We check large composite panels for hidden flaws by ultrasound, and today two people hold the probe from steps. We want a six-axis collaborative robot arm on a self-driving cart, with all its equipment on board.

1. We need 25 a year. It is a premium product: lost inspection time costs us more than the purchase.
2. The arm carries 20 kg at its tool face and reaches 1700 mm. The tool face is ISO 9409-1-50-4-M6.
3. The probe must touch upright panels anywhere from 1.0 to 3.2 m above the floor.
4. The cart must follow a panel in any direction without turning away from it, at 0.8 m/s or more.
5. Our floor is up to 8 mm out of flat under a cart. The cart must drive on it, and stand firmly while the arm works at full reach.
6. The cart may be 1.25 m wide and 1.55 m long, without the arm and hanging cables. Everything together may weigh 650 kg.
7. It runs for four hours at an average of 900 W, at the 48 V of our charging points.
8. It carries our optical tracker (a 1030 mm bar of 5.7 kg with an M10 thread), with the lenses at least 2.8 m above the floor. The tracker's mount must come down by 500 mm without tools.
9. People work beside it. It must stop for anyone who comes near from any side, have a stop button, and let us free a trapped person without drive power.
10. It works indoors, in trimming dust. Dust and splashes must stay out of the joints.
11. Battery and wheels must be reachable with the cabinet in place.
12. The maker is a machine builder with a foundry and a sheet-metal shop. Tooling must pay for itself on 25 sets a year.

The designer's answer:

**What panel, floor and payload ask**

The payload alone puts 20 × 9.81 × 1.7 = 334 N m on the shoulder. With the arm's own weight I estimate 680 N m. The whole machine is budgeted at 530 kg, of which the arm takes about 79 kg.

**Reaching 3.2 m from a cart that stays put**

1. *A lifting column under the arm.* The shoulder axis stands at 1155 + 25 + 344 = 1524 mm. From a fixed base the wrist centre tops out at 1524 + 845 + 734 = 3103 mm, short of 3.2 m. A taller fixed pedestal would reach, but would carry the arm high on every journey. A bought column with 500 mm of stroke lifts the wrist to 3603 mm. It raises about 120 kg with the payload, or 1.2 kN, and is rated at 2.5 kN.
2. *The column stands at one corner, with the cabinet beside it.* The arm then reaches past two sides of the cart, and the equipment helps to balance it.

**Driving sideways, then standing still**

3. *Four mecanum wheels.* Two driven wheels with castors must turn before they can follow a panel, and the cart's corners sweep a 1.7 m circle. The rollers are handed so that each pushes with a lever of (380 + 425)/√2 = 569 mm when the cart turns. On the diagonal only two wheels drive, and the speed falls by √2. Wheel drives of 40 to 1 would turn at 450°/s: with a 127 mm wheel radius that gives 1.0 m/s along or across the cart, but only 1.0/√2 = 0.71 m/s on the diagonal. Drives of 32 to 1 turn at 562°/s and give 1.25/√2 = 0.88 m/s there. They have a fifth less torque, 36 N m at each wheel. On the diagonal that still pushes with 2 × √2 × 36/0.127 = 800 N, against 530 N for 1 m/s². Along and across, the controller holds the cart to 1.0 m/s, because a stop ramps it down at 1 m/s² and cuts the power after one second.
4. *A pendulum axle at the far end.* Mecanum steering needs all four wheels loaded, and a rigid chassis would lift or unload one on this floor. The axle swings ±0.74°, which over the 760 mm track follows 9.8 mm.
5. *Two screw jacks lock that axle before the arm moves.* Left free, it brings the tipping line to 173 mm from the cart's middle; locked, the line lies at 380 mm. With the arm out sideways, the other 451 kg, taken at the middle, hold 451 × 9.81 × 0.38 = 1680 N m against 680. The jacks stand 255 mm either side of the pivot and can only push. If this axle took the arm's whole roll moment of about 1050 N m, one jack would carry 1050/0.255 = 4.1 kN; it holds 10 kN.
6. *A folded and welded steel tub under an aluminium deck.* The tub is 4 mm sheet, closed by a 12 mm steel frame. The column's M10 screws pass through the deck into that frame, so the arm's moment goes into steel. The 12 mm deck is the tapped table for everything else.

**Six joints, four drive sizes**

7. *One stack for every joint:* strain wave reducer, frameless motor, spring-applied brake, two encoders and a torque sensor round a hollow axis.

| Joint | Needs, N m | Rated, N m |
|---|---|---|
| J1 | acceleration only, on a level floor | 402 |
| J2 | 680 − 365 from the spring = 315 with the arm level; about 330 at 15° above level | 402 |
| J3 | 168 payload + about 70 own weight | 294 |
| J4 | about 30 | 48 |
| J5 | 24 payload + about 3 wrist | 40 |
| J6 | tool's offset only | 40 |

   The large motors give 4.3 × 160 = 688 N m, so the reducers set the ratings. At 100°/s they turn at 2667 rpm, close to their 2700. The large brakes hold 5 × 160 = 800 N m, more than the full 680 without the spring. The reducers' output bearings must be checked against the supplier's tilting-moment rating.
8. *A spring inside the upper arm relieves J2.* Without it J2 needs 680 N m, and a larger drive would thicken base, shoulder and hub. A crank of 40 mm throw, held by the shoulder, draws a piston onto the spring. The 16 mm wire on a 102 mm coil gives 84 N/mm. With the arm level the spring is 108.6 mm short: 84 × 108.6 = 9.1 kN, times 0.04 m = 365 N m. It pulls 11 kN at most. The crank's bearing sees about 13 kN and stands 85 kN; the needle bearing stands 20 kN.

**Housings for 25 sets a year**

9. *Sand castings in A356, heat-treated and then machined.* Dies don't pay at this volume. Milling the base from solid would start from a 26 kg billet. Each housing is cast round one core that runs out through its openings, and machining is kept to seats, bores, rims, screw recesses and holes.
10. *A drawn 6061 tube for the upper arm,* 122 mm outside. Its 112 mm bore houses the spring. Screws and six reamed dowels hold each end, so that the joint doesn't creep.
11. *Caps in sintered nylon* need no mould. Moulded rubber bands cover the screw circles and roll back for service. Their simple ring moulds, and the foundry's patterns and core boxes, are the main tooling.
12. *Seals:* each joint gap has an O-ring and a light lip seal; caps sit on gaskets.

**Cabinet, tracker and people**

13. *A folded sheet cabinet* with removable end panels, a filter fan and a side annex for the arm controller. The annex stays 120 mm from the rising arm plate, room for a person's arm. So does the cable guard: at its full width of 70 mm it would stand only 92 mm off, so it is 28 mm narrower down to 125 mm below the lowered cable hanger. Further down it keeps its width, to screen the arm's cable.
14. *A folding steel mast.* A telescopic one would need a clamp that doesn't slip or turn. The pole swings between two cheeks, and a ball lock pin holds it upright, at 45° or level. Friction washers give about 60 N m against the 56 of tracker, head and pole.
15. *Two laser scanners on opposite corners* watch all four sides. A stop button drops the contactors, and a hold-to-run keypad opens one brake at a time without drive power.
16. *Battery:* 48 V × 100 Ah = 4.8 kWh, against 4 × 0.9 = 3.6 kWh.
17. *Cables:* supply and bus run from board to board through the hollow axes. At J2 they go through the anchor shaft and a conduit inside the spring. The probe's own cable is strapped outside, so that it can be changed with the probe.

**Making**

- Laser-cut: chassis, cabinet, deck, mast plates and hanger; folded or rolled where needed.
- Sand-cast: base, six housings counting the hub, and forearm.
- Turned: motor housings, shafts, torque sensors, piston and tool flange.
- Bought: reducers, motors, brakes, bearings, encoders, column, wheels, jacks, battery and controllers.

**Assembly and service**

1. Weld and coat the tub; fit jacks, axle, wheels and battery; screw on the deck.
2. Fit cabinet, mast, column and arm plate, then skirts and scanners.
3. Build each drive aside, and join the arm from the base outward.
4. Squeeze the spring pack in a press and slide it into the tube as a captive unit.
5. Fit tool and outside cables.

Before the crank pin or anchor plate is loosened, the arm must stand upright and two set screws under the hub's cap must take the spring's force.

**Check against the brief**

1. 25 a year: the processes suit it. Price: not costed.
2. Reach: met, 845 + 734 + 121 = 1700 mm. Payload: met on joint torque; the reducers' output bearings are still to be checked. A 20 kg tool's centre may lie only about 65 mm beyond the flange before J5 is overloaded. Tool face: met in screws, pilot, dowel and the standard's 63 mm outer centring edge, turned 6 mm high on the tool flange; a plain face would give no seat to tools that centre on the outside.
3. Panel height: met by geometry; the wrist centre reaches 3603 mm, and 1.0 m lies 524 mm below the lowered shoulder, well within reach.
4. Any direction without turning: met. Speed: met, at 1.0 m/s along and across the cart and 0.88 m/s on the diagonal.
5. Floor: met, 9.8 mm. Firm stand: about 1000 N m in hand against tipping by calculation. A hard brake stop is to be tested, and the column's supplier must confirm that it bears 680 N m of tilting moment.
6. Size: met with the mast upright, 1120 × 1386 mm; the folded mast reaches out past the side. Mass: met on the 530 kg budget; to be weighed.
7. Four hours: met, with a quarter of the charge left. Charging: 48 V nominal on both sides, but we must ask you for your charging points' end voltage and match it to the LiFePO4 battery.
8. Tracker: met in height and travel; lenses at about 3.1 m, mount lowered by 595 mm. Safe lowering: missed. The friction only just carries it, so a hand stays on the pole. A gas strut must take most of the load, so that the tracker can't drop if the hand slips; its force, stroke and mounts are to be worked out.
9. Stop button and brake release: met. The scanners see all four sides at leg height; whether cart and arm stop in time is to be tested.
10. Dust and splashes: to be tested.
11. Access: met; each side panel comes off by four screws and two lamp plugs.
12. Tooling: no dies, but patterns and core boxes for eight castings and moulds for the rubber bands; payback not costed. Before they are ordered, their price must be set against milling the castings from solid, and gluing the bands from rubber strip, at 25 sets a year.

Weak spots that stay open:

- The outside probe cable bends tighter than its rating near the ends of the joints' travel, and its length at the shoulder has little margin. It needs larger loops, a more flexible cable or less joint travel; which of these is to be worked out before release, and none is in the model yet.
- The anchor shaft's fatigue safety is an estimated 1.24 at the rear clamp, and misses the usual 1.5. If it breaks, the arm suddenly loses about 365 N m of support beside people. It must be strengthened there to 1.5 and fatigue-tested; its new size is to be worked out, and may need a wider hollow axis at J2. Neither the stronger shaft nor the tracker's gas strut is in the model that follows yet; both hold up its release.
- The upper arm's two rubber bands have a step on one side only and hold by grip. Whether they stay put is to be tested; if they creep, they need a second step.

design.py (build123d, millimetres) builds the pieces and their assembly, and ends with product, the parts list, where each made piece names the folder of its shop programs. Its other words: bodies: what moves as one, the first standing still; joins: how the copies of a body hold; joints: a tree, each at 0 in the pose drawn; stops: copies that meet at the end of a range; loops: pins that close a linkage; couples: gears, screws, belts and cables; rolls: how it runs on the floor; springs: their two ends; order: each copy with the way it comes from, and how far; show: about six seconds of the product at work; along: threaded on before the wire is fixed; slings: cloth or cord fast to two bodies; yearly: how many are made in a year; spec: the ratings, loads, sizes and flows of such a product; drives: what moves each axis; tools: tool points with their payload; harnesses: wires and cables with their ends, holds and runs, cut to length; tolerances: datums, sizes and fits that matter, by piece. Part 1 of 6:

FILE: design.py
"""Mobile inspection cobot: a six-axis arm (20 kg, 1700 mm) on a lifting column, on a mecanum cart with cabinet and tracker mast."""

import math
from collections import defaultdict
from functools import cache
from types import SimpleNamespace as Sizes

from build123d import *


# ---------------------------------------------------------------- arm: axes and pose
SHOULDER_HEIGHT, UPPER_ARM, FOREARM, WRIST = 344, 845, 734, 121
UPPER_ARM_OFFSET, WRIST_OFFSET, FOREARM_SWING = 210, 10, 160  # the first two from the J1 axis, the last from the J4 axis
POSE = dict(J1=-40, J2=47, J3=86, J4=-54, J5=-52, J6=0)
STOWED = dict(J1=20, J2=POSE["J2"], J3=60)  # from that pose: the upper arm upright and the forearm folded down
TRAVEL = dict(J1=360, J2=125, J3=160, J4=360, J5=360, J6=360)  # within these, the controller keeps the arm off the cart, the mast and itself
SPEED = dict(J1=100, J2=80, J3=100, J4=180, J5=180, J6=180)

# ---------------------------------------------------------------- threads, screws and fits
PITCH = {2: 0.4, 3: 0.5, 4: 0.7, 5: 0.8, 6: 1, 8: 1.25, 10: 1.5, 12: 1.75}
CLEARANCE = {2: 2.4, 3: 3.4, 4: 4.5, 5: 5.5, 6: 6.6, 8: 9, 10: 11}
CAP_HEAD = {2: (3.8, 1.5), 3: (5.5, 2.5), 4: (7, 3), 5: (8.5, 4), 6: (10, 5), 8: (13, 6), 10: (16, 8)}  # ISO 4762: head, key
BUTTON_HEAD = {5: (9.5, 2.75, 3), 6: (10.5, 3.3, 4)}  # ISO 7380: head, height, key
SUNK_HEAD, SUNK_BELOW = 2.24, 0.4  # ISO 10642: head over thread; how far it lies under a round face
SLIP, EASY, BOND = 0.04, 0.15, 0.05  # play on the diameter: turned spigots, spigots in milled bores, glue gaps
TIGHT, LEAD_IN = 0.012, 0.5  # interference of bearing seats; chamfer

# ---------------------------------------------------------------- drives
# Frameless motor, rotor shaft, tail bearing, brake, encoders and driver board: large for J1 to J3, small for J4 to J6.
LARGE = Sizes(name="large", od=115, stack=25, coil=6.5, gap_d=87, bore=72, rim=2.8, slots=24, poles=28, clear=2, can=123, hub=26,
              tail=40, tail_bore=35, bearing=52, balls=28, tube=33, tube_bore=27.5, steady=(30, 37), brake=88, brake_h=22, brake_pcd=76, brake_screw=(4, 30),
              ring=56, post_r=52, post_h=40, board_r=59, board_hole=30, lead_r=50, lead_hole=8, bundle=6.8, rotor_screw=(4, 30))
SMALL = Sizes(name="small", od=70, stack=10, coil=5, gap_d=51, bore=40, rim=2, slots=18, poles=20, clear=5, can=75, hub=16,
              tail=20, tail_bore=16, bearing=32, balls=16, tube=15, tube_bore=10, steady=(12, 18), brake=52, brake_h=14, brake_pcd=44, brake_screw=(3, 20),
              ring=34, post_r=31, post_h=35, board_r=35, board_hole=13, lead_r=29.5, lead_hole=6, bundle=5.2, rotor_screw=(3, 20))
AIR_GAP, END_WALL, BEARING_W, BALL, RING_W, RING_GAP, BOARD_T = 0.6, 10, 7, 3, 4, 1, 1.6
COIL_GAP = 1  # between the potted windings and the motor housing
# The reducer locates the rotor. The tail bearing's outer ring slides in its bore against a wave washer, which takes up 0.5 each way.
TAIL = Sizes(inset=0.5, room=1.3, washer_t=0.3, washer_wide=2.2, waves=4, pressed=0.3, free=2.4)
STEADY_W = 4  # the bearing in the rotor's tail that steadies the cable tube at its encoder ring
RING_NUT = Sizes(t=2.5, wall=5, pitch=0.5, hole=2)
BRAKE_PIN = Sizes(d=2, long=4, below=2.5)
POST_ANGLES, BRAKE_SCREW_ANGLE = (90, 210, 330), 70
LEAD_ANGLE = dict(motor=270, encoder=130, brake=50)
READER = Sizes(radial=8, wide=16, high=14, pitch=11, gap=0.5)
AMPLIFIER = Sizes(radial=17, wide=28, t=1.0, holes=(-5.8, 11.3), screw=(2, 6))
FOIL_T, GROMMET_H = 0.3, 8
SEAL = Sizes(wide=3, room=2.5, high=2.8, heel=1.1, spigot=4.5, cord=1.5, groove=(1.2, 2), land=1.2)  # the lip rubs with about 0.5 N m at J2


def gear(**sizes):
    """A strain wave unit's catalogue sizes, with the levels of the drive built on it. z = 0 is the underside of its flange; the output looks up."""
    g = Sizes(**sizes)
    m = g.motor
    g.z_input = g.out_z + 1 - g.length
    g.z_stack = -g.depth - m.clear - m.coil
    g.z_wall = g.z_stack - m.stack - m.coil - COIL_GAP
    g.z_back = g.z_wall - END_WALL
    g.z_bearing = g.z_back + TAIL.inset
    g.z_brake = g.z_back - m.brake_h
    g.z_ring = g.z_brake - RING_GAP - RING_W
    g.z_tail = g.z_ring - RING_NUT.t
    g.z_out_ring = g.z_tail - RING_GAP - RING_W
    g.z_board = g.z_back - m.post_h
    g.z_lip, g.z_next = g.out_z - 3, g.out_z + 1  # where this housing ends and the next begins
    g.z_sensor = g.z_next + g.sensor_t
    g.lip_r = g.od / 2 + 0.5
    return g


G45 = gear(size=45, ratio=160, motor=LARGE, od=195, flange_t=16, pcd=180, bolts=18, bolt=(6, 35), body=160, depth=44, out_z=32, length=85,
           bore=52, shaft=62, out_d=134, out_pcd=100, out_bolts=12, out_bolt=(8, 20), in_d=70, in_pcd=61, gear_torque=402, rated=402, peak=882,
           r=103, cup=168, cup_flange=6, seat_t=14, sensor_r=97, sensor_t=18, hub_r=61, rim_r=84, spoke=22, cutter=6, pins=16, pin=(6, 16))
G40 = gear(size=40, ratio=160, motor=LARGE, od=175, flange_t=14, pcd=158, bolts=12, bolt=(6, 30), body=140, depth=40, out_z=30, length=79,
           bore=46, shaft=55, out_d=118, out_pcd=88, out_bolts=12, out_bolt=(6, 20), in_d=64, in_pcd=55, gear_torque=294, rated=294, peak=647,
           r=92, cup=147, cup_flange=6, seat_t=12, sensor_r=86, sensor_t=18, hub_r=53, rim_r=73, spoke=19, cutter=6, pins=16, pin=(6, 16))
G25 = gear(size=25, ratio=100, motor=SMALL, od=115, flange_t=9, pcd=102, bolts=12, bolt=(4, 20), body=90, depth=27.5, out_z=21, length=55.5,
           bore=29, shaft=35, out_d=76, out_pcd=57, out_bolts=12, out_bolt=(4, 12), in_d=42, in_pcd=35.5, gear_torque=67, rated=48, peak=136,
           r=62, cup=95, cup_flange=4, seat_t=9, sensor_r=57, sensor_t=14, hub_r=35, rim_r=47, spoke=12, cutter=4, pins=8, pin=(5, 12))
G20 = gear(size=20, ratio=100, motor=SMALL, od=95, flange_t=8, pcd=84, bolts=12, bolt=(3, 20), body=74, depth=25.5, out_z=19, length=51.5,
           bore=21, shaft=26, out_d=62, out_pcd=46, out_bolts=8, out_bolt=(4, 12), in_d=34, in_pcd=27.5, gear_torque=40, rated=40, peak=82,
           r=52, cup=78, cup_flange=4, seat_t=9, sensor_r=47, sensor_t=12, hub_r=28.5, rim_r=38.5, spoke=10, cutter=4, pins=8, pin=(4, 12))

# ---------------------------------------------------------------- arm: castings, caps and links
STOCK, PRINT, CAST_FILLET = 2.5, 30, 2.2  # machining stock in cored bores, and how far a core runs out of its casting
# An elastic ring is stretched into a rebate over each circle of sunk screws, and rolled back to reach them.
BAND_T, BAND_PAST, BAND_STRETCH = 1, 9, 0.007  # it is drawn as moulded; stretched, it stands a few tenths proud
TUBE_BAND_STRETCH = 0.014  # the upper arm's two rings have a step on one side only and hold by their grip
GASKET_T, GASKET_GAP, CAP_WALL, CAP_SCREW, CAP_FOOT = 1, 0.8, 2.5, (3, 10), 3.5
CAP_WELL, CAP_BOSS, CAP_LAND, RIM_DEEP, NOSE_STEP = 6.6, 10, 2.6, 12, 0.3
BASE = Sizes(seat=180, foot_r=121, flare=100, wall=7, foot_t=14, ring_t=19, foot_bore=90, pcd=220, bolts=6, bolt_angle=30, scallop=24, scallop_r=97, scallop_h=70,
             scallop_wall=4.5, boss_r=19, socket_z=48, socket_x=122, socket_m=25, dowel=(8, 20), dowel_pcd=204, dowel_in=7)
EARTH = Sizes(angle=-72, seats=((113, 24), (101, 128)), spot=12, screw=(5, 8), wall=7)  # two earthing screws in the base: radius and height of their seats
TUBE = Sizes(d=122, spigot=121, wall=5, start=125, end=745, socket=50, screws=12, screw=(6, 20), thread=11, screw_in=16, collar_r=68)
TUBE_DOWEL = Sizes(count=6, d=10.01, hole=9.98, long=20, below=0.6, deep=12, draw=(6, 10))  # reamed through casting, tube and plug together
TIP = Sizes(d=88, bore=70, long=22, screws=8, screw=(5, 16), screw_in=9, collar_r=53,
            flare=[(53, 0), (50, -10), (43, -19), (33, -26)], blend=8, throat=(30, -24))  # the forearm's flared end, and its spigot in the J5 housing


def socket_for(g):
    """The mouth that takes the rim of a torque sensor."""
    return Sizes(r=g.r, bore=g.sensor_r, depth=g.sensor_t, screws=g.pins, m=g.pin[0], long=g.pin[1], screw_in=g.sensor_t / 2,
                 band=g.sensor_t + 0.5, straight=g.sensor_t + 1)


TUBE_SOCKET = Sizes(r=TUBE.collar_r, bore=TUBE.spigot / 2 + 0.05, depth=TUBE.socket, screws=TUBE.screws, m=TUBE.screw[0], long=TUBE.screw[1], screw_in=TUBE.screw_in,
                    band=TUBE.screw_in + BAND_PAST, straight=26)
TIP_SOCKET = Sizes(r=TIP.collar_r, bore=TIP.d / 2, depth=TIP.long + 1, screws=TIP.screws, m=TIP.screw[0], long=TIP.screw[1], screw_in=TIP.screw_in,
                   band=TIP.screw_in + BAND_PAST, straight=19)

# Elbow, J4 and J5 housings are knuckles: one Bezier skin that turns from the drive's mouth to a neck behind the socket's band, over a fan of control sections.
# Their inner ends lie on a curve drawn toward "throat" (x, z). A row gives the outer end (x, z), the fullness inside, the half width and the fullness outside.
# The cap is the part of that skin beyond a slanted "seam": its height on the drive's axis, and its slope. The socket's core runs on inward as a "funnel".
ELBOW = Sizes(gear=G40, wall=5, rim=10, level=-55, reach=UPPER_ARM - TUBE.end + TUBE.socket, socket=TUBE_SOCKET, neck=73, throat=(91, 22), seam=(-118, 15), funnel=2,
              rows=[(-96, -74, 162, 97, 119), (-74, -174, 205, 87, 116), (-54, -236, 208, 86, 138), (18, -234, 185, 88, 132), (74, -158, 136, 85, 80)])
ROLL = Sizes(gear=G25, wall=5, rim=10, level=-90, reach=UPPER_ARM_OFFSET - WRIST_OFFSET + ELBOW.level - G40.z_next, socket=socket_for(G40), neck=G40.r, throat=(62, 1), seam=(-125, 35), funnel=32,
             rows=[(-62, -72, 180, 69, 91), (-66, -157, 213, 66, 107), (-52, -183, 195, 67, 93), (5, -175, 160, 82, 82), (58, -182, 118, 91, 91)])
BEND = Sizes(gear=G20, wall=4.5, rim=9, level=-74, reach=100, socket=TIP_SOCKET, neck=TIP.collar_r, throat=(54, -19), seam=(-96, 35), funnel=2,
             rows=[(-62, -85, 108, 60, 74), (-66, -156, 130, 61, 107), (-50, -173, 138, 62, 133), (19, -174, 139, 58, 119), (56, -137, 116, 56, 80)])
HALF_ROUND = [1, 1 / 2, 1 / 3, 1 / 2, 1]  # the weights with which five control points give a true half circle
ELBOW_COLLAR = Sizes(past=7, lip=1.5, chamfer=3)  # the elbow's band carries its taper on down to the tube

# Each other housing is a barrel about z, from its mouth down through the rows (r, z), and a branch along x at the height "level",
# from its mouth at "reach" in through the rows (r, x). "cap" gives the rows (r, height) of the cap on the barrel's far end.
SHOULDER = Sizes(gear=G45, mouth=None, wall=6, rim=13, blend=8, barrel=[(103, -30), (101, -86), (91, -145), (73, -191)],
                 level=-86, reach=SHOULDER_HEIGHT - BASE.seat - G45.z_next, socket=socket_for(G45), branch=[(97, 80), (87, 40), (78, 0)],
                 cap=[(73, 0), (66, 14), (55, 26), (36, 32)])
HUB = Sizes(gear=None, mouth=socket_for(G45), wall=6, rim=11, blend=8, barrel=[(103, -24), (103, -90), (99, -138), (90, -186)],
            level=G45.z_next - SHOULDER.level - UPPER_ARM_OFFSET, reach=TUBE.start + TUBE.socket, socket=TUBE_SOCKET, branch=[(71, 118), (77, 75), (80, 0)],
            cap=[(90, 0), (82, 29), (68, 60), (50, 74)])
HEAD = Sizes(gear=G20, mouth=None, wall=4.5, rim=9, blend=6, barrel=[(52, -18), (51, -55), (48, -90), (45, -117)],
             level=-56, reach=FOREARM_SWING + BEND.level - G20.z_next, socket=socket_for(G20), branch=[(50, 40), (46, 20), (42, 0)],
             cap=[(45, 0), (39, 28), (31, 52), (20, 62)])
FOREARM_LONG = FOREARM + ROLL.level - G25.z_next - BEND.reach
FOREARM_WALL = 5
# Sections of the forearm: height, share of the swing, radius, lean.
FOREARM_ROWS = [(0, 0, 62, 0), (30, 0, 62, 0), (75, 0, 58, 0), (130, 0.02, 52, 7), (190, 0.11, 46, 19), (250, 0.28, 43, 29), (310, 0.52, 41, 33),
                (370, 0.76, 39, 29), (430, 0.93, 37, 18), (480, 0.99, 36.5, 6), (FOREARM_LONG, 1, 37, 0)]
FLANGE = Sizes(high=WRIST + HEAD.level - G20.z_next, face_t=15, edge=63, edge_high=6, bevel=2, pcd=50, m=6, thread=11, run_out=1.5, pilot=31.5, pilot_depth=6, pin=6, pin_depth=8,
               strap_z=34, socket_z=22, socket_angles=(150, 120))  # ISO 9409-1-50-4-M6
TOOL_BOARD = Sizes(r=41, chord=6, holes=(24, 27), spacer=2, screw=(3, 8), thread=5.5)

# ---------------------------------------------------------------- counterbalance of J2
# A hollow shaft, held by the shoulder, runs through the drive and carries a crank that points up. Its link draws a piston onto a spring in the upper arm.
CRANK = Sizes(throw=40, t=20, step=2, step_at=20.5, hub_r=27, eye_r=18, hex=30, play=0.05, slit=2, slit_angle=120, lug=35, pinch_at=24.5, pinch=(10, 50))
CRANK_PIN = Sizes(seat=6, m=12, neck=9.6, relief=3, flange=(36, 3), flats=24, head=8, grease_way=3, nipple=(6, 7))  # tightened to 60 N m
NEEDLE = Sizes(race=25, od=37, outer=17, inner=18)  # NA4904-2RS at the crank
SWIVEL = Sizes(ball=29, od=35, outer=12, inner=16)  # GE20-C at the piston, where the link swings by 5 degrees
LINK = Sizes(long=495, t=12, wide=12, eye_r=27, flats=50, pin=20, stop_at=98, stop_r=15, tight=0.03)
STOP_BAR = Sizes(d=16, long=36, tight=0.03, pitch=22, screw=(8, 40), proud=3)
SPRING = Sizes(wire=16, od=102, coils=12.5, free=400, start=180, grind=0.1)  # 84 N/mm: 365 N m with the arm level, of the 680 that weight and payload ask
PISTON = Sizes(high=64, solid=40, wall=5, pin=22, pin_long=65, pin_end=16, vent=6, cup=4, r=53, sleeve_r=55.7, screw=(3, 8))
LINER = Sizes(bore=SPRING.od + 2, long=230, foot=13)
ANCHOR = Sizes(d=26, bore=12, journal=35, collar=40, hex=23, guide=(16, 8), plate_t=22, screws=12, screw=(5, 30),
               hub_r=22, spoke=14, lug=28, slit=5, seat=13, pinch_at=19, pinch=(8, 25), access=14, blend=20, run_out=3)
WEB = Sizes(face=-38, t=25, bearing=72, race=50, wide=23, cored=56, cable_pcd=128, cable_angle=200, cable_hole=16, tie_r=76)  # across the hub, for a 22207 bearing whose rollers are drawn with its rings
CONDUIT = Sizes(d=12, wall=1, at=(0, -24.5), window=(19, 15))  # 4.5 clear of the coils, which the liner lets shift by 1

# ---------------------------------------------------------------- tool
DOWEL_SLOT = Sizes(travel=1, play=0.03)
DIAMOND_PIN = Sizes(long=12, land=1.6, thin=4, tight=0.016)  # its shank is p6
STAR_T, ADAPTER = 8, Sizes(d=84, high=23, seat=11, pcd=70, spigot=25, into_probe=4)  # spigot and dowel locate targets and probe
PROBE = Sizes(d=84, foot=112, pcd=100, long=205, skirt=45, cable=5, lead=245)
TARGET_D, STALK_D, STALK_THREAD = 44, 10, 9.5
HAND_STRAP = Sizes(angle=200, rise=1.8)  # it rises over the blend of the housing's branch
# Radius, angle and mount of each target ball: on a stalk, or screwed straight into the plate.
TARGETS = [(95, 330, "long"), (90, 285, "short"), *((82, angle, "plate") for angle in range(58, 190, 32))]
REFLECTOR = Sizes(d=10, t=0.3, seat=11, sunk=1.2)
STALK = dict(short=25, long=55)

# ---------------------------------------------------------------- cart; it drives along y
DECK = Sizes(wide=1050, long=1200, t=12, top=300, cable_holes=[(-100, -300, 60), (-400, -120, 60), (130, -450, 30)])
TOP_FRAME = Sizes(t=12, wide=45, pad=(180, -290), inset=2)  # the pad reaches under the whole foot of the column
OUTRIGGER = Sizes(t=8, y=-304, root=90, tip=40)
TUB = Sizes(half=310, long=1110, floor=50, top=DECK.top - DECK.t - TOP_FRAME.t, t=4, bulkhead_t=6, wing=(440, 125), rail=15,
            hatch=(380, 120, 170), cable_hole=(525, 235, 25))
SKIRT = Sizes(half=450, end=TUB.long / 2 + TUB.bulkhead_t + 3, t=3, low=70, high=DECK.top - DECK.t - 2, seam=0.5, posts=((272, 100), (495, 262)),
              groove=(480, 8, 142), corner_screw=(356, 142))
WHEEL = Sizes(r=127, wide=100, x=380, y=425, rollers=12, roller_r=24, roller_long=110, shaft=25, washer_t=6)
GEAR_MOTOR = Sizes(flange=110, flange_t=8, pcd=124, pilot=100, long=245, socket=200)
WHEEL_PAD = Sizes(t=8, wide=TUB.long - 2 * WHEEL.y)
# The far wheels share a pendulum axle, so that all four bear on a floor that is up to 10 mm out of flat
AXLE = Sizes(half=67, t=10, low=71, high=190, lift=4, gap=2, bearer_t=8, pin=20, bush=23, flange=(30, 1.5), head=(28, 4), groove=19, clip_t=1.2, reamer_way=32)
# Before the arm works, two self-locking jacks run down until they bear on the axle's ends: the cart then stands rigidly on all four wheels
AXLE_LOCK = Sizes(x=255, flange=(70, 100, 8), holes=(50, 80), side=60, high=62, motor=(40, 70), ram=25, ram_long=66, foot=(32, 6), lift=8, pad=65)
LAMP = Sizes(x=276, z=208, wide=30, high=58, side=(525, 235), wall=SKIRT.t, stem=20)
KEYPAD = Sizes(x=-400, z=218, wide=84, high=36, keys=(3, 1), wall=SKIRT.t, stem=26, socket=19)
STEM = Sizes(hole=20.2, r=9.5)  # of lamps and keypads; it holds their M8 socket
# One scanner stands off the near left corner and one off the far right: each sees along two sides, 150 above the floor, and lets the wheel come off
SCANNER = Sizes(x=-490, y=-625, z=64, side=104, body=65, high=110, pitch=70, corner=14, socket=(74, 12))
SCANNER_BRACKET = Sizes(t=4, r=62, x0=-415, x1=-160, shelf=50, top=125, screws=((-280, -180), (88, 114)), hole=(-230, 97), way=36)
CABINET = Sizes(x0=-515, x1=65, y0=-590, y1=210, z0=400, z1=1200, front=3)
ANNEX = Sizes(x0=66, x1=400, y0=-195, y1=210, z0=DECK.top, z1=1240, front=0)  # 120 clear of the rising arm plate (ISO 13854, an arm)
SHEET_T, FRAME_T, STILE, PANEL_SCREW_IN = 2, 3, 35, (20, 95)
PLINTH = Sizes(wide=50, high=CABINET.z0 - DECK.top, wall=2, inset=2, corner=86, corner_t=1.5)
SLEEVE = Sizes(d=14, wall=2, play=0.1)
CLINCH_NUT, CLINCH_HOLE, CLINCH_SHANK = {4: (7.9, 2), 6: (11, 4)}, {4: 5.4, 6: 8.7}, 0.9  # self-clinching nuts: body and height; the hole for the shank
DOOR = Sizes(deep=36, wide=740, high=770, t=2, gap=2, lock_y=330, sill=60, swing=120, foam=(9, 3))
DOOR_STRAP = Sizes(y=40, z=440, wide=20, t=1.5, fold=520)
HINGE = Sizes(x=CABINET.x0 - 20, y=CABINET.y0 + 15, levels=(480, 1090), leaf=30)
FAN = Sizes(x=-222, z=855, side=255, cut_out=224, louvres=13)
VENTS, OUTLET, CHARGE_SOCKET = [(-100, 1090, 130), (100, 1090, 130)], (243, 560), (-300, 620)  # the air leaves through the annex, past the arm controller
STOP = Sizes(x=-222, z=1120, hole=22.3)
RELEASE_KEYPAD = Sizes(x=280, z=1100, wide=112, high=64, keys=(4, 2), wall=SHEET_T, stem=20)  # on the annex's far panel
WALL_HOLE, ROOF_HOLE, TRACKER_HOLE, ARM_GLAND = (-45, 960, 60), (-20, 20, 30), (-80, 1050), (160, 900)  # cable ways
COLUMN = Sizes(x=375, y=-450, side=250, foot=72, flange=296, pitch=270, head=35, top=1155, stroke=500, screws=220,
               tube=160, ram=140)
BELLOWS = Sizes(pleats=16, cloth=1, belly=2.5, gap=4, tuck=22, corner=26)  # 1310 of cloth for 1250 at full stroke
GUARD = Sizes(x=78, y=-585, wide=70, deep=45, t=2, top=1190, foot=60, pitch=36, stays=(700, 1100), slot=(28, 6, 60), slots=(970, 1000, 1075, 1110),
              slim=28, slim_from=940)  # so much narrower from that height up: 120 clear of the rising arm plate, like the annex
ARM_PLATE = Sizes(side=270, t=25, sunk=11)
HANGER = Sizes(r=200, top=1112, half=130, crest=75, deep=80, t=3, pitch=240, saddle_t=2, wrap=72, holes=7, hole=8, hole_r=118)
COIL = Sizes(d=18, pitch=19.5, loops=[(285, 340, -50), (250, 320, -55), (235, 300, -15)])  # each loop: half width, half height, sideways hang
MAST = Sizes(x=55, y=320, foot=200, foot_t=10, post=(110, 110, 3), post_top=1830, cap_t=5, neck=(70, 50, 3), neck_top=2340, pole=(50, 50, 2), pole_top=2975, top_t=10,
             cheek_t=5, bolts=(-90, -25), shift=8, gap=14, pivot_washer=(8.4, 40, 3))
# The pole folds between the cheeks. A ball lock pin holds it upright, at 45 degrees and level, and one stop sleeve ends its swing both ways.
# The pivot bolt presses two friction washers with 6 kN: 60 N m
FOLD = Sizes(pivot=50, hole=8.1, index=60, angles=(0, 45, 90), friction=(8.4, 40, 1.6), spacer=(8.4, 16, 1.6))
LOCK_PIN = Sizes(d=7.96, long=78, collar=(14, 3), neck=11, knob=(20, 22), button=(7, 4))
TRACKER = Sizes(long=1030, rise=135, turn=32, nod=20)
MONITOR = Sizes(x=-275, y=-60, turn=4, wide=560, high=335, low=160)
ROUTER = Sizes(x=228, y=-115)
SPARE_COIL = Sizes(r=100, d=4, pitch=4.5, turns=2.4, turned=20)
TIE_MOUNT = Sizes(side=19, high=5, over_axle=dict(lamp=(WHEEL.y, 218), side_lamp=(WHEEL.y - 70, 245)), on_mast=dict(post=(1350, 1720), neck=(1980, 2150), pole=(2600, 2880)))
# Boxed units: size, and the sockets on the lid as (x, y, thread)
BATTERY = Sizes(size=(400, 440, 177), ears=482, ear_t=3, holes=(465, 101.6), socket=(90, -45), plug=(26, 56, 80))  # 19 inch, 4 U; an SB175 lies flat on its face
VEHICLE = Sizes(size=(90, 360, 70), m=4, sockets=dict(
    near_right=(22, -85, 17), near_left=(-22, -85, 17), far_right=(22, 85, 17), far_left=(-22, 85, 17), right_lock=(30, 160, 12), left_lock=(-30, 160, 12),
    near_right_lamp=(11, -125, 12), near_left_lamp=(-11, -125, 12), far_right_lamp=(11, 125, 12), far_left_lamp=(-11, 125, 12),
    near_right_side_lamp=(33, -125, 12), near_left_side_lamp=(-33, -125, 12), far_right_side_lamp=(33, 125, 12), far_left_side_lamp=(-33, 125, 12),
    near_scanner=(0, -160, 12), far_scanner=(0, 160, 12), column=(-30, -160, 17), keypad=(30, -160, 12),
    supply=(0, 20, 40), logic=(-28, -45, 16), safety=(2, -45, 12), computer=(30, -45, 12)))
POWER = Sizes(size=(260, 300, 130), m=4, sockets=dict(
    battery=(-90, -100, 32), vehicle=(-90, -30, 40), logic=(-95, 25, 16), vehicle_safety=(-55, 25, 12), charge=(-90, 75, 23), arm=(80, 105, 40), arm_safety=(105, 55, 12),
    arm_logic=(45, 60, 16), stop=(90, -110, 12), fan=(30, -110, 12), computer=(-10, 110, 16)))
COMPUTER = Sizes(size=(220, 260, 90), m=4, sockets=dict(
    supply=(-60, -90, 16), vehicle=(-60, -30, 12), arm=(70, -90, 12), router=(70, -40, 12), monitor=(70, 20, 12), tracker=(70, 90, 12), instrument=(-60, 60, 12)))
INSTRUMENT = Sizes(size=(160, 260, 110), m=4, sockets=dict(computer=(0, 60, 12), probe=(0, -90, 12)))
CONTROLLER = Sizes(size=(218, 295, 462), m=8, sockets=dict(arm=(-60, -60, 23), supply=(50, -45, 40), computer=(0, 0, 12), safety=(-40, 10, 12), logic=(45, 15, 16), release=(0, 70, 12)))


# ================================================================ sketches and features used by many pieces
UP = (Align.CENTER, Align.CENTER, Align.MIN)
DOWN = (Align.CENTER, Align.CENTER, Align.MAX)
LATHE = Plane(origin=(0, 0, 0), x_dir=(-1, 0, 0), z_dir=(0, 1, 0))  # sketch x is the radius, sketch y the height
FLIP = Rot(180, 0, 0)


def section(*corners, plane=LATHE):
    """Half section of a round piece from its corners (r, z); a third number chamfers that corner."""
    points = []
    for k, corner in enumerate(corners):
        here = Vector(corner[:2])
        neighbours = (corners[k - 1], corners[(k + 1) % len(corners)])
        points += [here + (Vector(n[:2]) - here).normalized() * corner[2] for n in neighbours] if len(corner) > 2 else [here]
    return plane * Face(Wire.make_polygon(points))


def band(inner, outer, z0, z1, plane=LATHE):
    """Half section of a plain ring between two radii."""
    return section((inner, z0), (outer, z0), (outer, z1), (inner, z1), plane=plane)


def flowing(before, curve, after, plane=LATHE, tangents=None):
    """Half section with straight sides through before and after, and a smooth one through curve."""
    side = Edge.make_spline([Vector(p) for p in curve], tangents and [Vector(t).normalized() for t in tangents])
    rest = Wire.make_polygon([curve[-1], *after, *before, curve[0]], close=False)
    return plane * Face(Wire([side, *rest.edges()]))


def polar(r, angle, z=0):
    return (r * math.cos(math.radians(angle)), r * math.sin(math.radians(angle)), z)


def circle_of(pcd, count, z=0, start=0):
    """Places on a bolt circle."""
    return [Pos(polar(pcd / 2, start + 360 * k / count, z)) for k in range(count)]


def radial(r, count, z):
    """Places round a barrel that look outward, half a step off the x axis."""
    return [Rot(0, 0, 360 * (k + 0.5) / count) * Pos(r, 0, z) * Rot(0, 90, 0) for k in range(count)]


def drill(places, d, depth, above=0):
    """Holes that go down from each place."""
    with Locations(*[place * Pos(0, 0, above) for place in places]):
        Cylinder(d / 2, depth + above, align=DOWN, mode=Mode.SUBTRACT)


def tap_blind(places, m, depth, run_out=3):
    """Blind threads, drilled some pitches deeper."""
    drill(places, m, depth)
    drill(places, m - PITCH[m], depth + run_out * PITCH[m])


def ream_blind(places, d, depth):
    """Blind dowel holes, drilled 1 mm deeper."""
    drill(places, d, depth)
    drill(places, d - 0.2, depth + 1)


def countersink(places, m, depth):
    """Clearance holes for ISO 10642 heads whose tops lie at the places."""
    drill(places, CLEARANCE[m], depth)
    head = SUNK_HEAD * m / 2
    with Locations(*[place * Pos(0, 0, 1) for place in places]):
        Cone(m / 2, head + 1, head + 1 - m / 2, align=DOWN, mode=Mode.SUBTRACT)


def block(x0, x1, y0, y1, z0, z1, mode=Mode.ADD):
    with Locations((x0, y0, z0)):
        Box(x1 - x0, y1 - y0, z1 - z0, align=Align.MIN, mode=mode)


def hexagon(flats, z):
    return Face(Wire.make_polygon([polar(flats / math.sqrt(3), 60 * k, z) for k in range(6)]))


# ================================================================ standard parts
def make_cap_screw(m, long):
    head, key = CAP_HEAD[m]
    with BuildPart() as screw:
        revolve(section((0, -long), (m / 2, -long, 0.12 * m), (m / 2, 0), (head / 2, 0), (head / 2, m, 0.1 * m), (0, m)))
        extrude(hexagon(key, m), -0.55 * m, mode=Mode.SUBTRACT)
    return screw.part


def make_sunk_screw(m, long):
    head = SUNK_HEAD * m / 2
    with BuildPart() as screw:
        revolve(section((0, -long), (m / 2, -long, 0.12 * m), (m / 2, m / 2 - head), (head, 0), (0, 0)))
        extrude(hexagon(0.63 * m, 0), -0.4 * m, mode=Mode.SUBTRACT)
    return screw.part


def make_button_screw(m, long):
    head, high, key = BUTTON_HEAD[m]
    with BuildPart() as screw:
        revolve(flowing([(0, -long), (m / 2, -long), (m / 2, 0), (head / 2, 0)], [(head / 2, 0.15 * high), (0.38 * head, 0.68 * high), (0.23 * head, high)], [(0, high)]))
        extrude(hexagon(key, high), -0.6 * high, mode=Mode.SUBTRACT)
    return screw.part


def make_set_screw(m, long):
    with BuildPart() as screw:
        revolve(section((0, -long), (m / 2, -long, 0.15 * m), (m / 2, 0), (0, 0)))
        extrude(hexagon(m / 2, 0), -m / 2, mode=Mode.SUBTRACT)
    return screw.part


def make_nut(m, flats, high):
    with BuildPart() as nut:
        extrude(hexagon(flats, 0), high)
        Hole(m / 2)
    return nut.part


def make_clinch_nut(m):
    body, high = CLINCH_NUT[m]
    with BuildPart() as nut:
        Cylinder(body / 2, high, align=UP)
        Cylinder(CLINCH_HOLE[m] / 2, CLINCH_SHANK, align=DOWN)
        Hole(m / 2)
    return nut.part


def make_ring(bore, od, high):
    """Washers, bushes and pins."""
    with BuildPart() as ring:
        revolve(band(bore / 2, od / 2, 0, high))
    return ring.part


def make_thin_ring(m, outer):
    """One ring of a tail bearing, with the balls' groove."""
    pitch_r, edge = (m.tail + m.bearing) / 4, 0.04 * BEARING_W
    r0, r1 = (pitch_r + 0.3 * BALL, m.bearing / 2) if outer else (m.tail / 2, pitch_r - 0.3 * BALL)
    with BuildPart() as ring:
        revolve(section((r0, 0, edge), (r1, 0, edge), (r1, BEARING_W, edge), (r0, BEARING_W, edge)))
        with Locations((0, 0, BEARING_W / 2)):
            Torus(pitch_r, 0.52 * BALL, mode=Mode.SUBTRACT)
    return ring.part


def make_ball_cage(m):
    pitch_r, middle = (m.tail + m.bearing) / 4, BEARING_W / 2
    with BuildPart() as cage:
        revolve(band(pitch_r - 0.175 * BALL, pitch_r + 0.175 * BALL, middle - 0.2 * BALL, middle + 0.6 * BALL, Plane.XZ))
        with Locations((0, 0, middle)), PolarLocations(pitch_r, m.balls):
            Sphere(BALL / 2)
    return cage.part


def make_wave_washer(m):
    """It stands on the tail bearing's outer ring, z = 0."""
    t, outer, steps = TAIL, m.bearing / 2 - 0.2, 8 * TAIL.waves
    middle, swing = (t.room - t.washer_t) / 2, (t.room + t.pressed - t.washer_t) / 2
    rims = [Edge.make_spline([polar(r, 360 * k / steps, middle + swing * math.cos(math.pi * k / 4)) for k in range(steps)], periodic=True) for r in (outer - t.washer_wide, outer)]
    with BuildPart() as washer:
        extrude(Face.make_surface_from_curves(*rims), t.washer_t, dir=(0, 0, 1))
    return washer.part


def make_circlip():
    """DIN 471, 20 x 1.2."""
    r = AXLE.groove / 2
    with BuildPart() as clip:
        with BuildSketch():
            Circle(r + 2.2)
            with Locations((0, -r - 1)):
                RectangleRounded(11.6, 5, 1)
                Rectangle(3.6, 8, mode=Mode.SUBTRACT)
                with GridLocations(7.6, 1, 2, 1):
                    Circle(1, mode=Mode.SUBTRACT)
            Circle(r, mode=Mode.SUBTRACT)
        extrude(amount=AXLE.clip_t)
    return clip.part


def make_outer_ring(bore, od, wide):
    with BuildPart() as ring:
        revolve(section((bore / 2, 0), (od / 2, 0, 0.3), (od / 2, wide, 0.3), (bore / 2, wide)))
    return ring.part


def make_pull_dowel():
    """DIN 7979, with a thread to draw it by; its top lies on z = 0."""
    p = TUBE_DOWEL
    with BuildPart() as dowel:
        revolve(section((0, -p.long), (p.d / 2, -p.long, 1), (p.d / 2, 0, LEAD_IN), (0, 0)))
        drill([Pos()], *p.draw)
    return dowel.part


def make_needle_ring(outer):
    """About its middle. The needles are drawn with the outer ring, and the inner ring's grease hole is left out"""
    n = NEEDLE
    bore, od, wide = (n.race + SLIP, n.od, n.outer) if outer else (LINK.pin, n.race, n.inner)
    with BuildPart() as ring:
        revolve(section((bore / 2, -wide / 2), (od / 2, -wide / 2, 0.3), (od / 2, wide / 2, 0.3), (bore / 2, wide / 2)))
    return ring.part


def make_swivel_ring(outer):
    """A ring of the spherical plain bearing, about its middle."""
    s = SWIVEL
    with BuildPart() as ring:
        if outer:
            revolve(section((0, -s.outer / 2), (s.od / 2, -s.outer / 2, 0.3), (s.od / 2, s.outer / 2, 0.3), (0, s.outer / 2)))
            Sphere((s.ball + SLIP) / 2, mode=Mode.SUBTRACT)
        else:
            revolve(band(LINK.pin / 2, s.od / 2, -s.inner / 2, s.inner / 2))
            Sphere(s.ball / 2, mode=Mode.INTERSECT)
    return ring.part


def make_grease_nipple():
    """DIN 3405, funnel type."""
    with BuildPart() as nipple:
        extrude(hexagon(7, 0), 3)
        Cylinder(CRANK_PIN.nipple[0] / 2, 5, align=DOWN)
        drill([Pos(0, 0, 3)], 4, 1)
    return nipple.part


def make_standoff(high):
    with BuildPart() as post:
        extrude(hexagon(5.5, 0), high)
        Cylinder(1.5, 6, align=DOWN)
        drill([Pos(0, 0, high)], 3, 10)
    return post.part


# ================================================================ drives: bought units, in the drive's frame
def make_reducer_housing(g):
    top = g.out_z - 2
    with BuildPart() as case:
        revolve(section((g.shaft / 2 + 0.45, -g.depth), (g.body / 2, -g.depth, LEAD_IN), (g.body / 2, 0), (g.od / 2, 0), (g.od / 2, g.flange_t, LEAD_IN),
                        (g.body / 2, g.flange_t), (g.body / 2, top, LEAD_IN), (g.out_d / 2 + 0.45, top), (g.out_d / 2 + 0.45, 2), (g.shaft / 2 + 0.45, 2)))
        drill(circle_of(g.pcd, g.bolts, g.flange_t), CLEARANCE[g.bolt[0]], g.flange_t)
    return case.part


def output_bolts(g, z):
    return circle_of(g.out_pcd, g.out_bolts, z, 180 / g.out_bolts)


def make_reducer_output(g):
    with BuildPart() as disc:
        revolve(section((g.shaft / 2 + 0.45, 2.3), (g.out_d / 2, 2.3), (g.out_d / 2, g.out_z, LEAD_IN), (g.shaft / 2 + 2.5, g.out_z),
                        (g.shaft / 2 + 2.5, g.out_z - 1), (g.shaft / 2 + 0.45, g.out_z - 1)))
        drill(output_bolts(g, g.out_z), g.out_bolt[0], 1.5 * g.out_bolt[0])
    return disc.part


def input_bolts(g, z):
    return [place * FLIP for place in circle_of(g.in_pcd, 6, z)]


def make_wave_generator(g):
    with BuildPart() as shaft:
        revolve(section((g.bore / 2, g.z_input), (g.in_d / 2, g.z_input), (g.in_d / 2, -g.depth - 0.4), (g.shaft / 2, -g.depth - 0.4),
                        (g.shaft / 2, g.out_z + 1, LEAD_IN), (g.bore / 2, g.out_z + 1)))
        drill(input_bolts(g, g.z_input), g.motor.rotor_screw[0], 4.5)
    return shaft.part


def make_stator(m):
    """The lamination stack stands on z = 0."""
    with BuildPart() as stack:
        revolve(band(m.gap_d / 2, m.od / 2, 0, m.stack, Plane.XZ))
        with PolarLocations(m.gap_d / 2, m.slots):
            Box(2.4, 1.2, m.stack, align=UP, mode=Mode.SUBTRACT)
    return stack.part


def make_windings(m):
    inner, outer, edge = m.gap_d / 2 + 1.3, m.od / 2 - m.rim, 0.3 * m.coil
    with BuildPart() as coils:
        for root, tip in ((0, -m.coil), (m.stack, m.stack + m.coil)):
            revolve(section((inner, root), (outer, root), (outer, tip, edge), (inner, tip, edge)))
            with Locations((0, 0, tip)), PolarLocations((inner + outer) / 2, m.slots):
                Box(outer - inner + 2, 0.5 + m.od / 150, 1.5 * m.coil, mode=Mode.SUBTRACT)
    return coils.part


def make_rotor(m):
    outer = m.gap_d / 2 - AIR_GAP
    with BuildPart() as rotor:
        revolve(band(m.bore / 2, outer, -2, m.stack + 2))
        with Locations((0, 0, -2)), PolarLocations(outer, m.poles):
            Box(1.1 * (outer - m.bore / 2), 0.5, m.stack + 4, align=UP, mode=Mode.SUBTRACT)
    return rotor.part


def brake_bolts(m, z):
    return [place * FLIP for place in circle_of(m.brake_pcd, 3, z, BRAKE_SCREW_ANGLE)]


def reader_bolts(m, z):
    middle = m.ring / 2 + READER.gap + READER.radial / 2
    return [Rot(0, 0, LEAD_ANGLE["encoder"]) * Pos(middle, side * READER.pitch / 2, z) * FLIP for side in (-1, 1)]


def make_brake(m):
    """Magnet body, armature and counter plate, hanging from z = 0."""
    inner, room = m.tail / 2 + 4, m.brake_pcd / 2 - 4
    with BuildPart() as body:
        revolve(section((inner, 0), (m.brake / 2, 0), (m.brake / 2, -m.brake_h, LEAD_IN), (inner, -m.brake_h), (inner, -6.2), (room, -6.2), (room, -2.8), (inner, -2.8)))
        drill(brake_bolts(m, -m.brake_h), CLEARANCE[m.brake_screw[0]], m.brake_h)
        drill(reader_bolts(m, -m.brake_h), 2, 7)
    return body.part


def make_brake_disc(m):
    """Its hub bears on the tail bearing's inner ring, and has a keyway for the pin in the shaft."""
    bore, hub, lining = m.tail / 2, m.tail / 2 + 3, m.brake_pcd / 2 - 4.5
    with BuildPart() as disc:
        revolve(section((bore, TAIL.inset), (bore + 1.5, TAIL.inset), (bore + 1.5, -1), (hub, -1), (hub, -3), (lining, -3), (lining, -6), (hub, -6), (hub, -m.brake_h), (bore, -m.brake_h)))
        side = (BRAKE_PIN.d + SLIP) / 2
        block(0, bore + BRAKE_PIN.long / 2 + 0.3, -side, side, -BRAKE_PIN.below - BRAKE_PIN.d, 1, mode=Mode.SUBTRACT)
    return disc.part


def make_encoder_ring(bore, od):
    with BuildPart() as ring:
        revolve(section((bore / 2, 0), (od / 2, 0), (od / 2, RING_W), (bore / 2 + 1.1, RING_W), (bore / 2 + 1.1, RING_W + RING_GAP), (bore / 2, RING_W + RING_GAP)))
    return ring.part


def make_steady_ring(m, outer):
    """One ring of the cable tube's bearing; the balls are left out"""
    (bore, od), pitch = m.steady, sum(m.steady) / 2
    return make_outer_ring(pitch + 0.4, od, STEADY_W) if outer else make_ring(bore, pitch - 0.4, STEADY_W)


def make_encoder_reader(m):
    inner = m.ring / 2 + READER.gap
    with BuildPart() as reader:
        with Locations(Rot(0, 0, LEAD_ANGLE["encoder"])):
            block(inner, inner + READER.radial, -READER.wide / 2, READER.wide / 2, -READER.high, 0)
        drill(reader_bolts(m, -READER.high), CLEARANCE[2], READER.high)
    return reader.part


def amplifier_at(g, z):
    return Rot(0, 0, 90) * Pos(g.motor.tube / 2 + 4 + AMPLIFIER.radial / 2, 0, z)


AMPLIFIER_BOLTS = [Pos(AMPLIFIER.holes[0], side * AMPLIFIER.holes[1]) for side in (-1, 1)]


def amplifier_bolts(g, z):
    return [amplifier_at(g, z) * place for place in AMPLIFIER_BOLTS]


def make_gauge_foil(g):
    """A flexible ring that carries a pair of strain gauges out onto each slotted spoke."""
    with BuildPart() as foil:
        with BuildSketch():
            Circle(g.out_pcd / 2 - g.out_bolt[0] - 0.5)
            with PolarLocations(g.hub_r / 2, 4):
                Rectangle(g.hub_r, 4)
            with PolarLocations(g.hub_r + 1, 4):
                Rectangle(4, g.spoke - 1)
            with Locations(*amplifier_bolts(g, 0)):
                Circle(3)
            Circle(g.motor.tube / 2 + 3.5, mode=Mode.SUBTRACT)
        extrude(amount=FOIL_T)
        drill(amplifier_bolts(g, FOIL_T), CLEARANCE[AMPLIFIER.screw[0]], FOIL_T)
    return foil.part


def seal_bore(g):
    return 2 * g.lip_r - 11


def make_lip_seal(g):
    """A face seal: its heel stands on z = 0, and its thin lip leans outward."""
    r, s = seal_bore(g) / 2, SEAL
    with BuildPart() as seal:
        revolve(section((r, 0), (r + s.wide + 0.1, 0), (r + s.wide + 0.1, s.heel), (r + 0.8, s.heel), (r + 2.8, s.room), (r + 2.4, s.high), (r, s.heel)))
    return seal.part


def o_ring_bore(g):
    return 2 * (g.lip_r - SEAL.cord)


def make_o_ring(bore, cord):
    with BuildPart() as ring:
        Torus((bore + cord) / 2, cord / 2)
    return ring.part


def make_grommet(hole, bundle):
    """Slit rubber plug that grips the wires in the mouth of a tube."""
    with BuildPart() as plug:
        revolve(section((bundle / 2, 1.5, 1), (hole / 2 + 1.5, 1.5), (hole / 2 + 1.5, 0), (hole / 2 + 0.2, 0), (hole / 2 + 0.2, 1.5 - GROMMET_H, 1), (bundle / 2, 1.5 - GROMMET_H, 1)))
    return plug.part


# ================================================================ drives: made pieces, in the drive's frame
def posts(m, z):
    return [Pos(polar(m.post_r, angle, z)) * FLIP for angle in POST_ANGLES]


def make_motor_housing(g):
    """A stepped cup: it centres the reducer, holds stator and tail bearing, and carries brake and board on its back."""
    m = g.motor
    step, seat = -g.depth - 1, g.z_stack - m.stack
    stator_r, coil_r = (m.od + BOND) / 2, m.od / 2 - m.rim + COIL_GAP
    cup_r, bearing_r, shoulder = (g.cup - EASY) / 2, (m.bearing + SLIP / 2) / 2, g.z_bearing + BEARING_W + TAIL.room
    with BuildPart() as cup:
        revolve(section((g.body / 2, 0, LEAD_IN), (g.od / 2 - 0.5, 0), (g.od / 2 - 0.5, -g.cup_flange), (cup_r, -g.cup_flange), (cup_r, step - 4, 1), (m.can / 2, step - 4),
                        (m.can / 2, g.z_back, 1), (bearing_r, g.z_back, LEAD_IN), (bearing_r, shoulder), (m.bearing / 2 - 2, shoulder),
                        (m.bearing / 2 - 2, g.z_wall), (coil_r, g.z_wall), (coil_r, seat), (stator_r, seat), (stator_r, step, LEAD_IN), (g.body / 2, step)))
        drill(circle_of(g.pcd, g.bolts), CLEARANCE[g.bolt[0]], g.cup_flange)
        drill(brake_bolts(m, g.z_back), m.brake_screw[0], END_WALL)
        drill(posts(m, g.z_back), 3, END_WALL)
        drill([Pos(polar(m.lead_r, LEAD_ANGLE["motor"], g.z_wall))], m.lead_hole, END_WALL)
    return cup.part


def brake_pin_at(g):
    return Pos(g.motor.tail / 2, 0, g.z_back - BRAKE_PIN.below) * Rot(0, 90, 0)


def make_rotor_shaft(g):
    """A ring nut on its tail clamps encoder ring, brake hub and bearing against a shoulder."""
    m = g.motor
    front, shoulder, back, stop = -g.depth - 1.5, g.z_stack + 2, g.z_input - m.hub, g.z_bearing + BEARING_W
    collar_r, hub_r, tail_r, pilot_r = max(g.in_d, m.bore) / 2 + 3, (m.bore - BOND) / 2, (m.tail + TIGHT) / 2, (g.in_d + SLIP) / 2
    stop_r, slip_r, steady_r = m.tail / 2 + 0.9, (m.tail - SLIP / 2) / 2, (m.steady[1] + BOND) / 2
    with BuildPart() as shaft:
        revolve(section((m.tail_bore / 2, g.z_input), (pilot_r, g.z_input), (pilot_r, front, LEAD_IN), (collar_r, front), (collar_r, shoulder), (hub_r, shoulder),
                        (hub_r, back, 0.3), (stop_r, back), (stop_r, stop), (tail_r, stop), (tail_r, g.z_bearing), (slip_r, g.z_bearing - 0.6), (slip_r, g.z_tail, 0.3),
                        (steady_r, g.z_tail), (steady_r, g.z_tail + STEADY_W + TAIL.inset), (m.tail_bore / 2, g.z_tail + STEADY_W + TAIL.inset)))
        drill(input_bolts(g, back), m.rotor_screw[0] + 0.2, m.hub)
        drill([brake_pin_at(g)], BRAKE_PIN.d, BRAKE_PIN.long)
    return shaft.part


def spanner_holes(thread):
    return circle_of(thread + RING_NUT.wall, 2, RING_NUT.t)


def make_ring_nut(thread):
    with BuildPart() as nut:
        revolve(band(thread / 2, thread / 2 + RING_NUT.wall, 0, RING_NUT.t))
        drill(spanner_holes(thread), RING_NUT.hole, RING_NUT.t)
    return nut.part


def sensor_head_z(g):
    """Where the heads of the output screws seat."""
    m, long = g.out_bolt
    return g.out_z + long - 1.25 * m


def make_torque_sensor(g):
    """Hub and rim joined by four slotted measuring spokes and four plain beams."""
    m = g.motor
    rim_r, pilot_r, bore_r = g.sensor_r - EASY / 2, g.shaft / 2 + 2.5 - SLIP / 2, m.tube / 2
    with BuildPart() as disc:
        revolve(section((bore_r + 0.5, g.out_z + 2), (g.shaft / 2 + 1, g.out_z + 2), (g.shaft / 2 + 1, g.out_z - 0.8), (pilot_r, g.out_z - 0.8, 0.3), (pilot_r, g.out_z),
                        (g.hub_r - 0.5, g.out_z), (g.hub_r - 0.5, g.z_next), (rim_r, g.z_next), (rim_r, g.z_sensor, LEAD_IN),
                        (bore_r + 2.5, g.z_sensor, LEAD_IN), (bore_r + 2.5, g.z_sensor - GROMMET_H), (bore_r + 0.5, g.z_sensor - GROMMET_H)))
        with BuildSketch(Plane.XY.offset(g.z_sensor)) as windows:
            Circle(g.rim_r)
            Circle(g.hub_r, mode=Mode.SUBTRACT)
            for angle in (0, 90):
                Rectangle(2 * g.sensor_r, g.spoke, rotation=angle, mode=Mode.SUBTRACT)
                Rectangle(2 * g.sensor_r, g.cutter, rotation=angle + 45, mode=Mode.SUBTRACT)
            fillet(windows.vertices(), g.cutter / 2 + 0.5)
            with PolarLocations((g.hub_r + g.rim_r) / 2, 4):
                SlotOverall(g.rim_r - g.hub_r - 2, g.cutter + 0.5)
        extrude(amount=-g.sensor_t, mode=Mode.SUBTRACT)
        drill(output_bolts(g, g.z_sensor), CLEARANCE[g.out_bolt[0]], g.sensor_t + 1)
        drill(output_bolts(g, g.z_sensor), CAP_HEAD[g.out_bolt[0]][0] + 0.5, g.z_sensor - sensor_head_z(g))
        drill(radial(g.sensor_r, g.pins, g.z_next + g.sensor_t / 2), g.pin[0], g.sensor_r - g.rim_r + 1)
        tap_blind(amplifier_bolts(g, g.z_sensor), *AMPLIFIER.screw)
    return disc.part


def make_cable_tube(g):
    """Turns with the output and keeps the wires off the rotor shaft. A ring nut clamps the output encoder's ring and a bearing on its tail."""
    m = g.motor
    r, tail_r, stop, end = (m.tube - BOND) / 2, (m.steady[0] - SLIP / 2) / 2, g.z_tail + STEADY_W, g.z_out_ring - RING_NUT.t
    with BuildPart() as tube:
        revolve(section((m.tube_bore / 2, g.z_sensor, LEAD_IN), (r + 2.5, g.z_sensor), (r + 2.5, g.z_sensor - GROMMET_H, LEAD_IN), (r, g.z_sensor - GROMMET_H),
                        (r, stop), (tail_r, stop), (tail_r, end, 0.3), (m.tube_bore / 2, end)))
    return tube.part


def make_seal_ring(g):
    """Closes the gap between two housings. An O-ring on its spigot grips the housing, so that it can be levered off; the lip seal in its rebate runs on the sensor's rim."""
    top, foot, spigot_r, inner = g.z_next - 0.5, g.z_lip - SEAL.spigot, g.lip_r - EASY / 2, seal_bore(g) / 2
    with BuildPart() as ring:
        revolve(section((inner - 0.5, foot), (spigot_r, foot, LEAD_IN), (spigot_r, g.z_lip), (g.r, g.z_lip), (g.r, top, LEAD_IN),
                        (inner + SEAL.wide, top), (inner + SEAL.wide, g.z_next - SEAL.room), (inner - 0.5, g.z_next - SEAL.room)))
        revolve(band(g.lip_r - SEAL.groove[0], g.lip_r, g.z_lip - SEAL.land - SEAL.groove[1], g.z_lip - SEAL.land), mode=Mode.SUBTRACT)
    return ring.part


MOTOR_SOCKET = Sizes(y=46.5, pitch=5.7, pegs=21.74, peg_row=6.025, peg=3)  # Mega-Fit header on the large board

def make_driver_board(m, pegs=True):
    """It lies face down in the drive, so its angles run the other way."""
    with BuildPart() as board:
        with BuildSketch() as outline:
            Circle(m.board_r)
            with Locations(*[polar(m.board_r + 1, -angle) for angle in LEAD_ANGLE.values()]):
                Circle(m.lead_hole / 2 + 1.5, mode=Mode.SUBTRACT)
            Circle(m.board_hole / 2, mode=Mode.SUBTRACT)
            with Locations(*[polar(m.post_r, -angle) for angle in POST_ANGLES]):
                Circle(1.6, mode=Mode.SUBTRACT)
            if pegs and m is LARGE:
                with Locations((0, MOTOR_SOCKET.y - MOTOR_SOCKET.peg_row)), GridLocations(MOTOR_SOCKET.pegs, 0, 2, 1):
                    Circle(MOTOR_SOCKET.peg / 2, mode=Mode.SUBTRACT)
        extrude(outline.sketch, BOARD_T)
    return board.part


def make_amplifier_board():
    with BuildPart() as board:
        with BuildSketch():
            RectangleRounded(AMPLIFIER.radial, AMPLIFIER.wide, 2)
            with Locations(*AMPLIFIER_BOLTS):
                Circle(1.1, mode=Mode.SUBTRACT)
        extrude(amount=AMPLIFIER.t)
    return board.part


# ================================================================ housings and caps
def branch_frame(h):
    """z runs out along the branch, from the barrel's axis."""
    return Pos(0, 0, h.level) * Rot(0, 90, 0)


def branch_mouth(h):
    return branch_frame(h) * Pos(0, 0, h.reach)


def branch_plane(h):
    return Plane(branch_frame(h) * LATHE.location)


def mouth_z(h):
    return h.gear.z_lip if h.gear else 0


def branch_rows(h):
    return [(h.socket.r, h.reach - h.socket.straight), *h.branch]


def skin_curve(rows):
    """The smooth side through rows; it leaves the straight collar without a kink."""
    return dict(curve=rows, tangents=[(0, -1), Vector(rows[-1]) - Vector(rows[-2])])


def inside(rows, wall, top, bottom, steps=5):
    """Rows one wall inside a skin, from top to bottom."""
    side = Edge.make_spline([Vector(p) for p in rows], [Vector(t).normalized() for t in skin_curve(rows)["tangents"]])
    line = [side.position_at(k / 60) + side.tangent_at(k / 60).rotate(Axis.Z, -90) * wall for k in range(61)]
    line = [Vector(line[0].X, 1000), *line, Vector(line[-1].X, -1000)]
    heights = [top + (bottom - top) * k / steps for k in range(steps + 1)]
    return [next((a.X + (b.X - a.X) * (z - a.Y) / (b.Y - a.Y), z) for a, b in zip(line, line[1:]) if a.Y >= z > b.Y) for z in heights]


def housing_skin(h):
    """The outside of a housing as one solid."""
    with BuildPart() as skin:
        revolve(flowing([(0, mouth_z(h)), (h.barrel[0][0], mouth_z(h))], after=[(0, h.barrel[-1][1])], **skin_curve(h.barrel)))
        revolve(flowing([(0, h.reach), (h.socket.r, h.reach)], after=[(0, 0)], plane=branch_plane(h), **skin_curve(branch_rows(h))), Axis((0, 0, h.level), (1, 0, 0)))
        fillet([edge for edge in skin.edges(Select.NEW) if edge.geom_type == GeomType.BSPLINE and edge.bounding_box().size.Y > 0.1], h.blend)
    return skin.part


def cored_seat(g):
    """Core corners through the lip and the ring that a drive is screwed to."""
    top, under = g.z_lip + PRINT, -g.cup_flange - g.seat_t
    return [(0, top), (g.lip_r - STOCK, top), (g.lip_r - STOCK, STOCK - g.cup_flange), (g.cup / 2 - STOCK, STOCK - g.cup_flange), (g.cup / 2 - STOCK, under)]


def cored_socket(s, mouth):
    """Core corners through a socket and its shoulder."""
    floor = mouth - s.depth
    return [(0, mouth + PRINT), (s.bore - STOCK, mouth + PRINT), (s.bore - STOCK, floor - 3)]


def rounded_core(front, rows, back, plane=LATHE):
    """A round core, its shoulders rounded so that the casting has no sharp inside corners."""
    with BuildPart() as core:
        revolve(flowing(front, rows, back, plane))
        shoulders = [rows[0], rows[-1], *front[2:-2]]
        fillet([edge for edge in core.edges().filter_by(GeomType.CIRCLE) if any(math.dist((edge.radius, edge.arc_center.Z), p) < 0.01 for p in shoulders)], CAST_FILLET)
    return core.part


def housing_core(h):
    """The room inside a housing as cast, running out through its three openings."""
    seam_r, rear = h.barrel[-1]
    front = cored_seat(h.gear) if h.gear else cored_socket(h.mouth, 0)
    neck = cored_socket(h.socket, h.reach)
    rim_r, under = seam_r - h.rim - STOCK, front[-1][1]
    barrel = rounded_core(front, inside(h.barrel, h.wall, under, rear + 15), [(rim_r, rear + 10), (rim_r, rear - PRINT), (0, rear - PRINT)])
    with BuildPart() as core:
        revolve(flowing(neck, inside(branch_rows(h), h.wall, neck[-1][1] - 5, 0), [(0, 0)], branch_plane(h)), Axis((0, 0, h.level), (1, 0, 0)))
        revolve(band(0, h.barrel[0][0] - 1, under, under + 100), mode=Mode.SUBTRACT)  # the seat runs on behind the branch
        add(barrel)
        if h is HUB:
            boss_r, middle = WEB.bearing / 2 + 6, WEB.face - WEB.t / 2
            revolve(section((WEB.cored / 2, WEB.face + STOCK), (boss_r, WEB.face + STOCK), (boss_r + 12, middle + 4), (h.mouth.r - 2, middle + 4), (h.mouth.r - 2, middle - 4),
                            (boss_r + 12, middle - 4), (boss_r, WEB.face - WEB.t), (WEB.cored / 2, WEB.face - WEB.t)), mode=Mode.SUBTRACT)
    return core.part
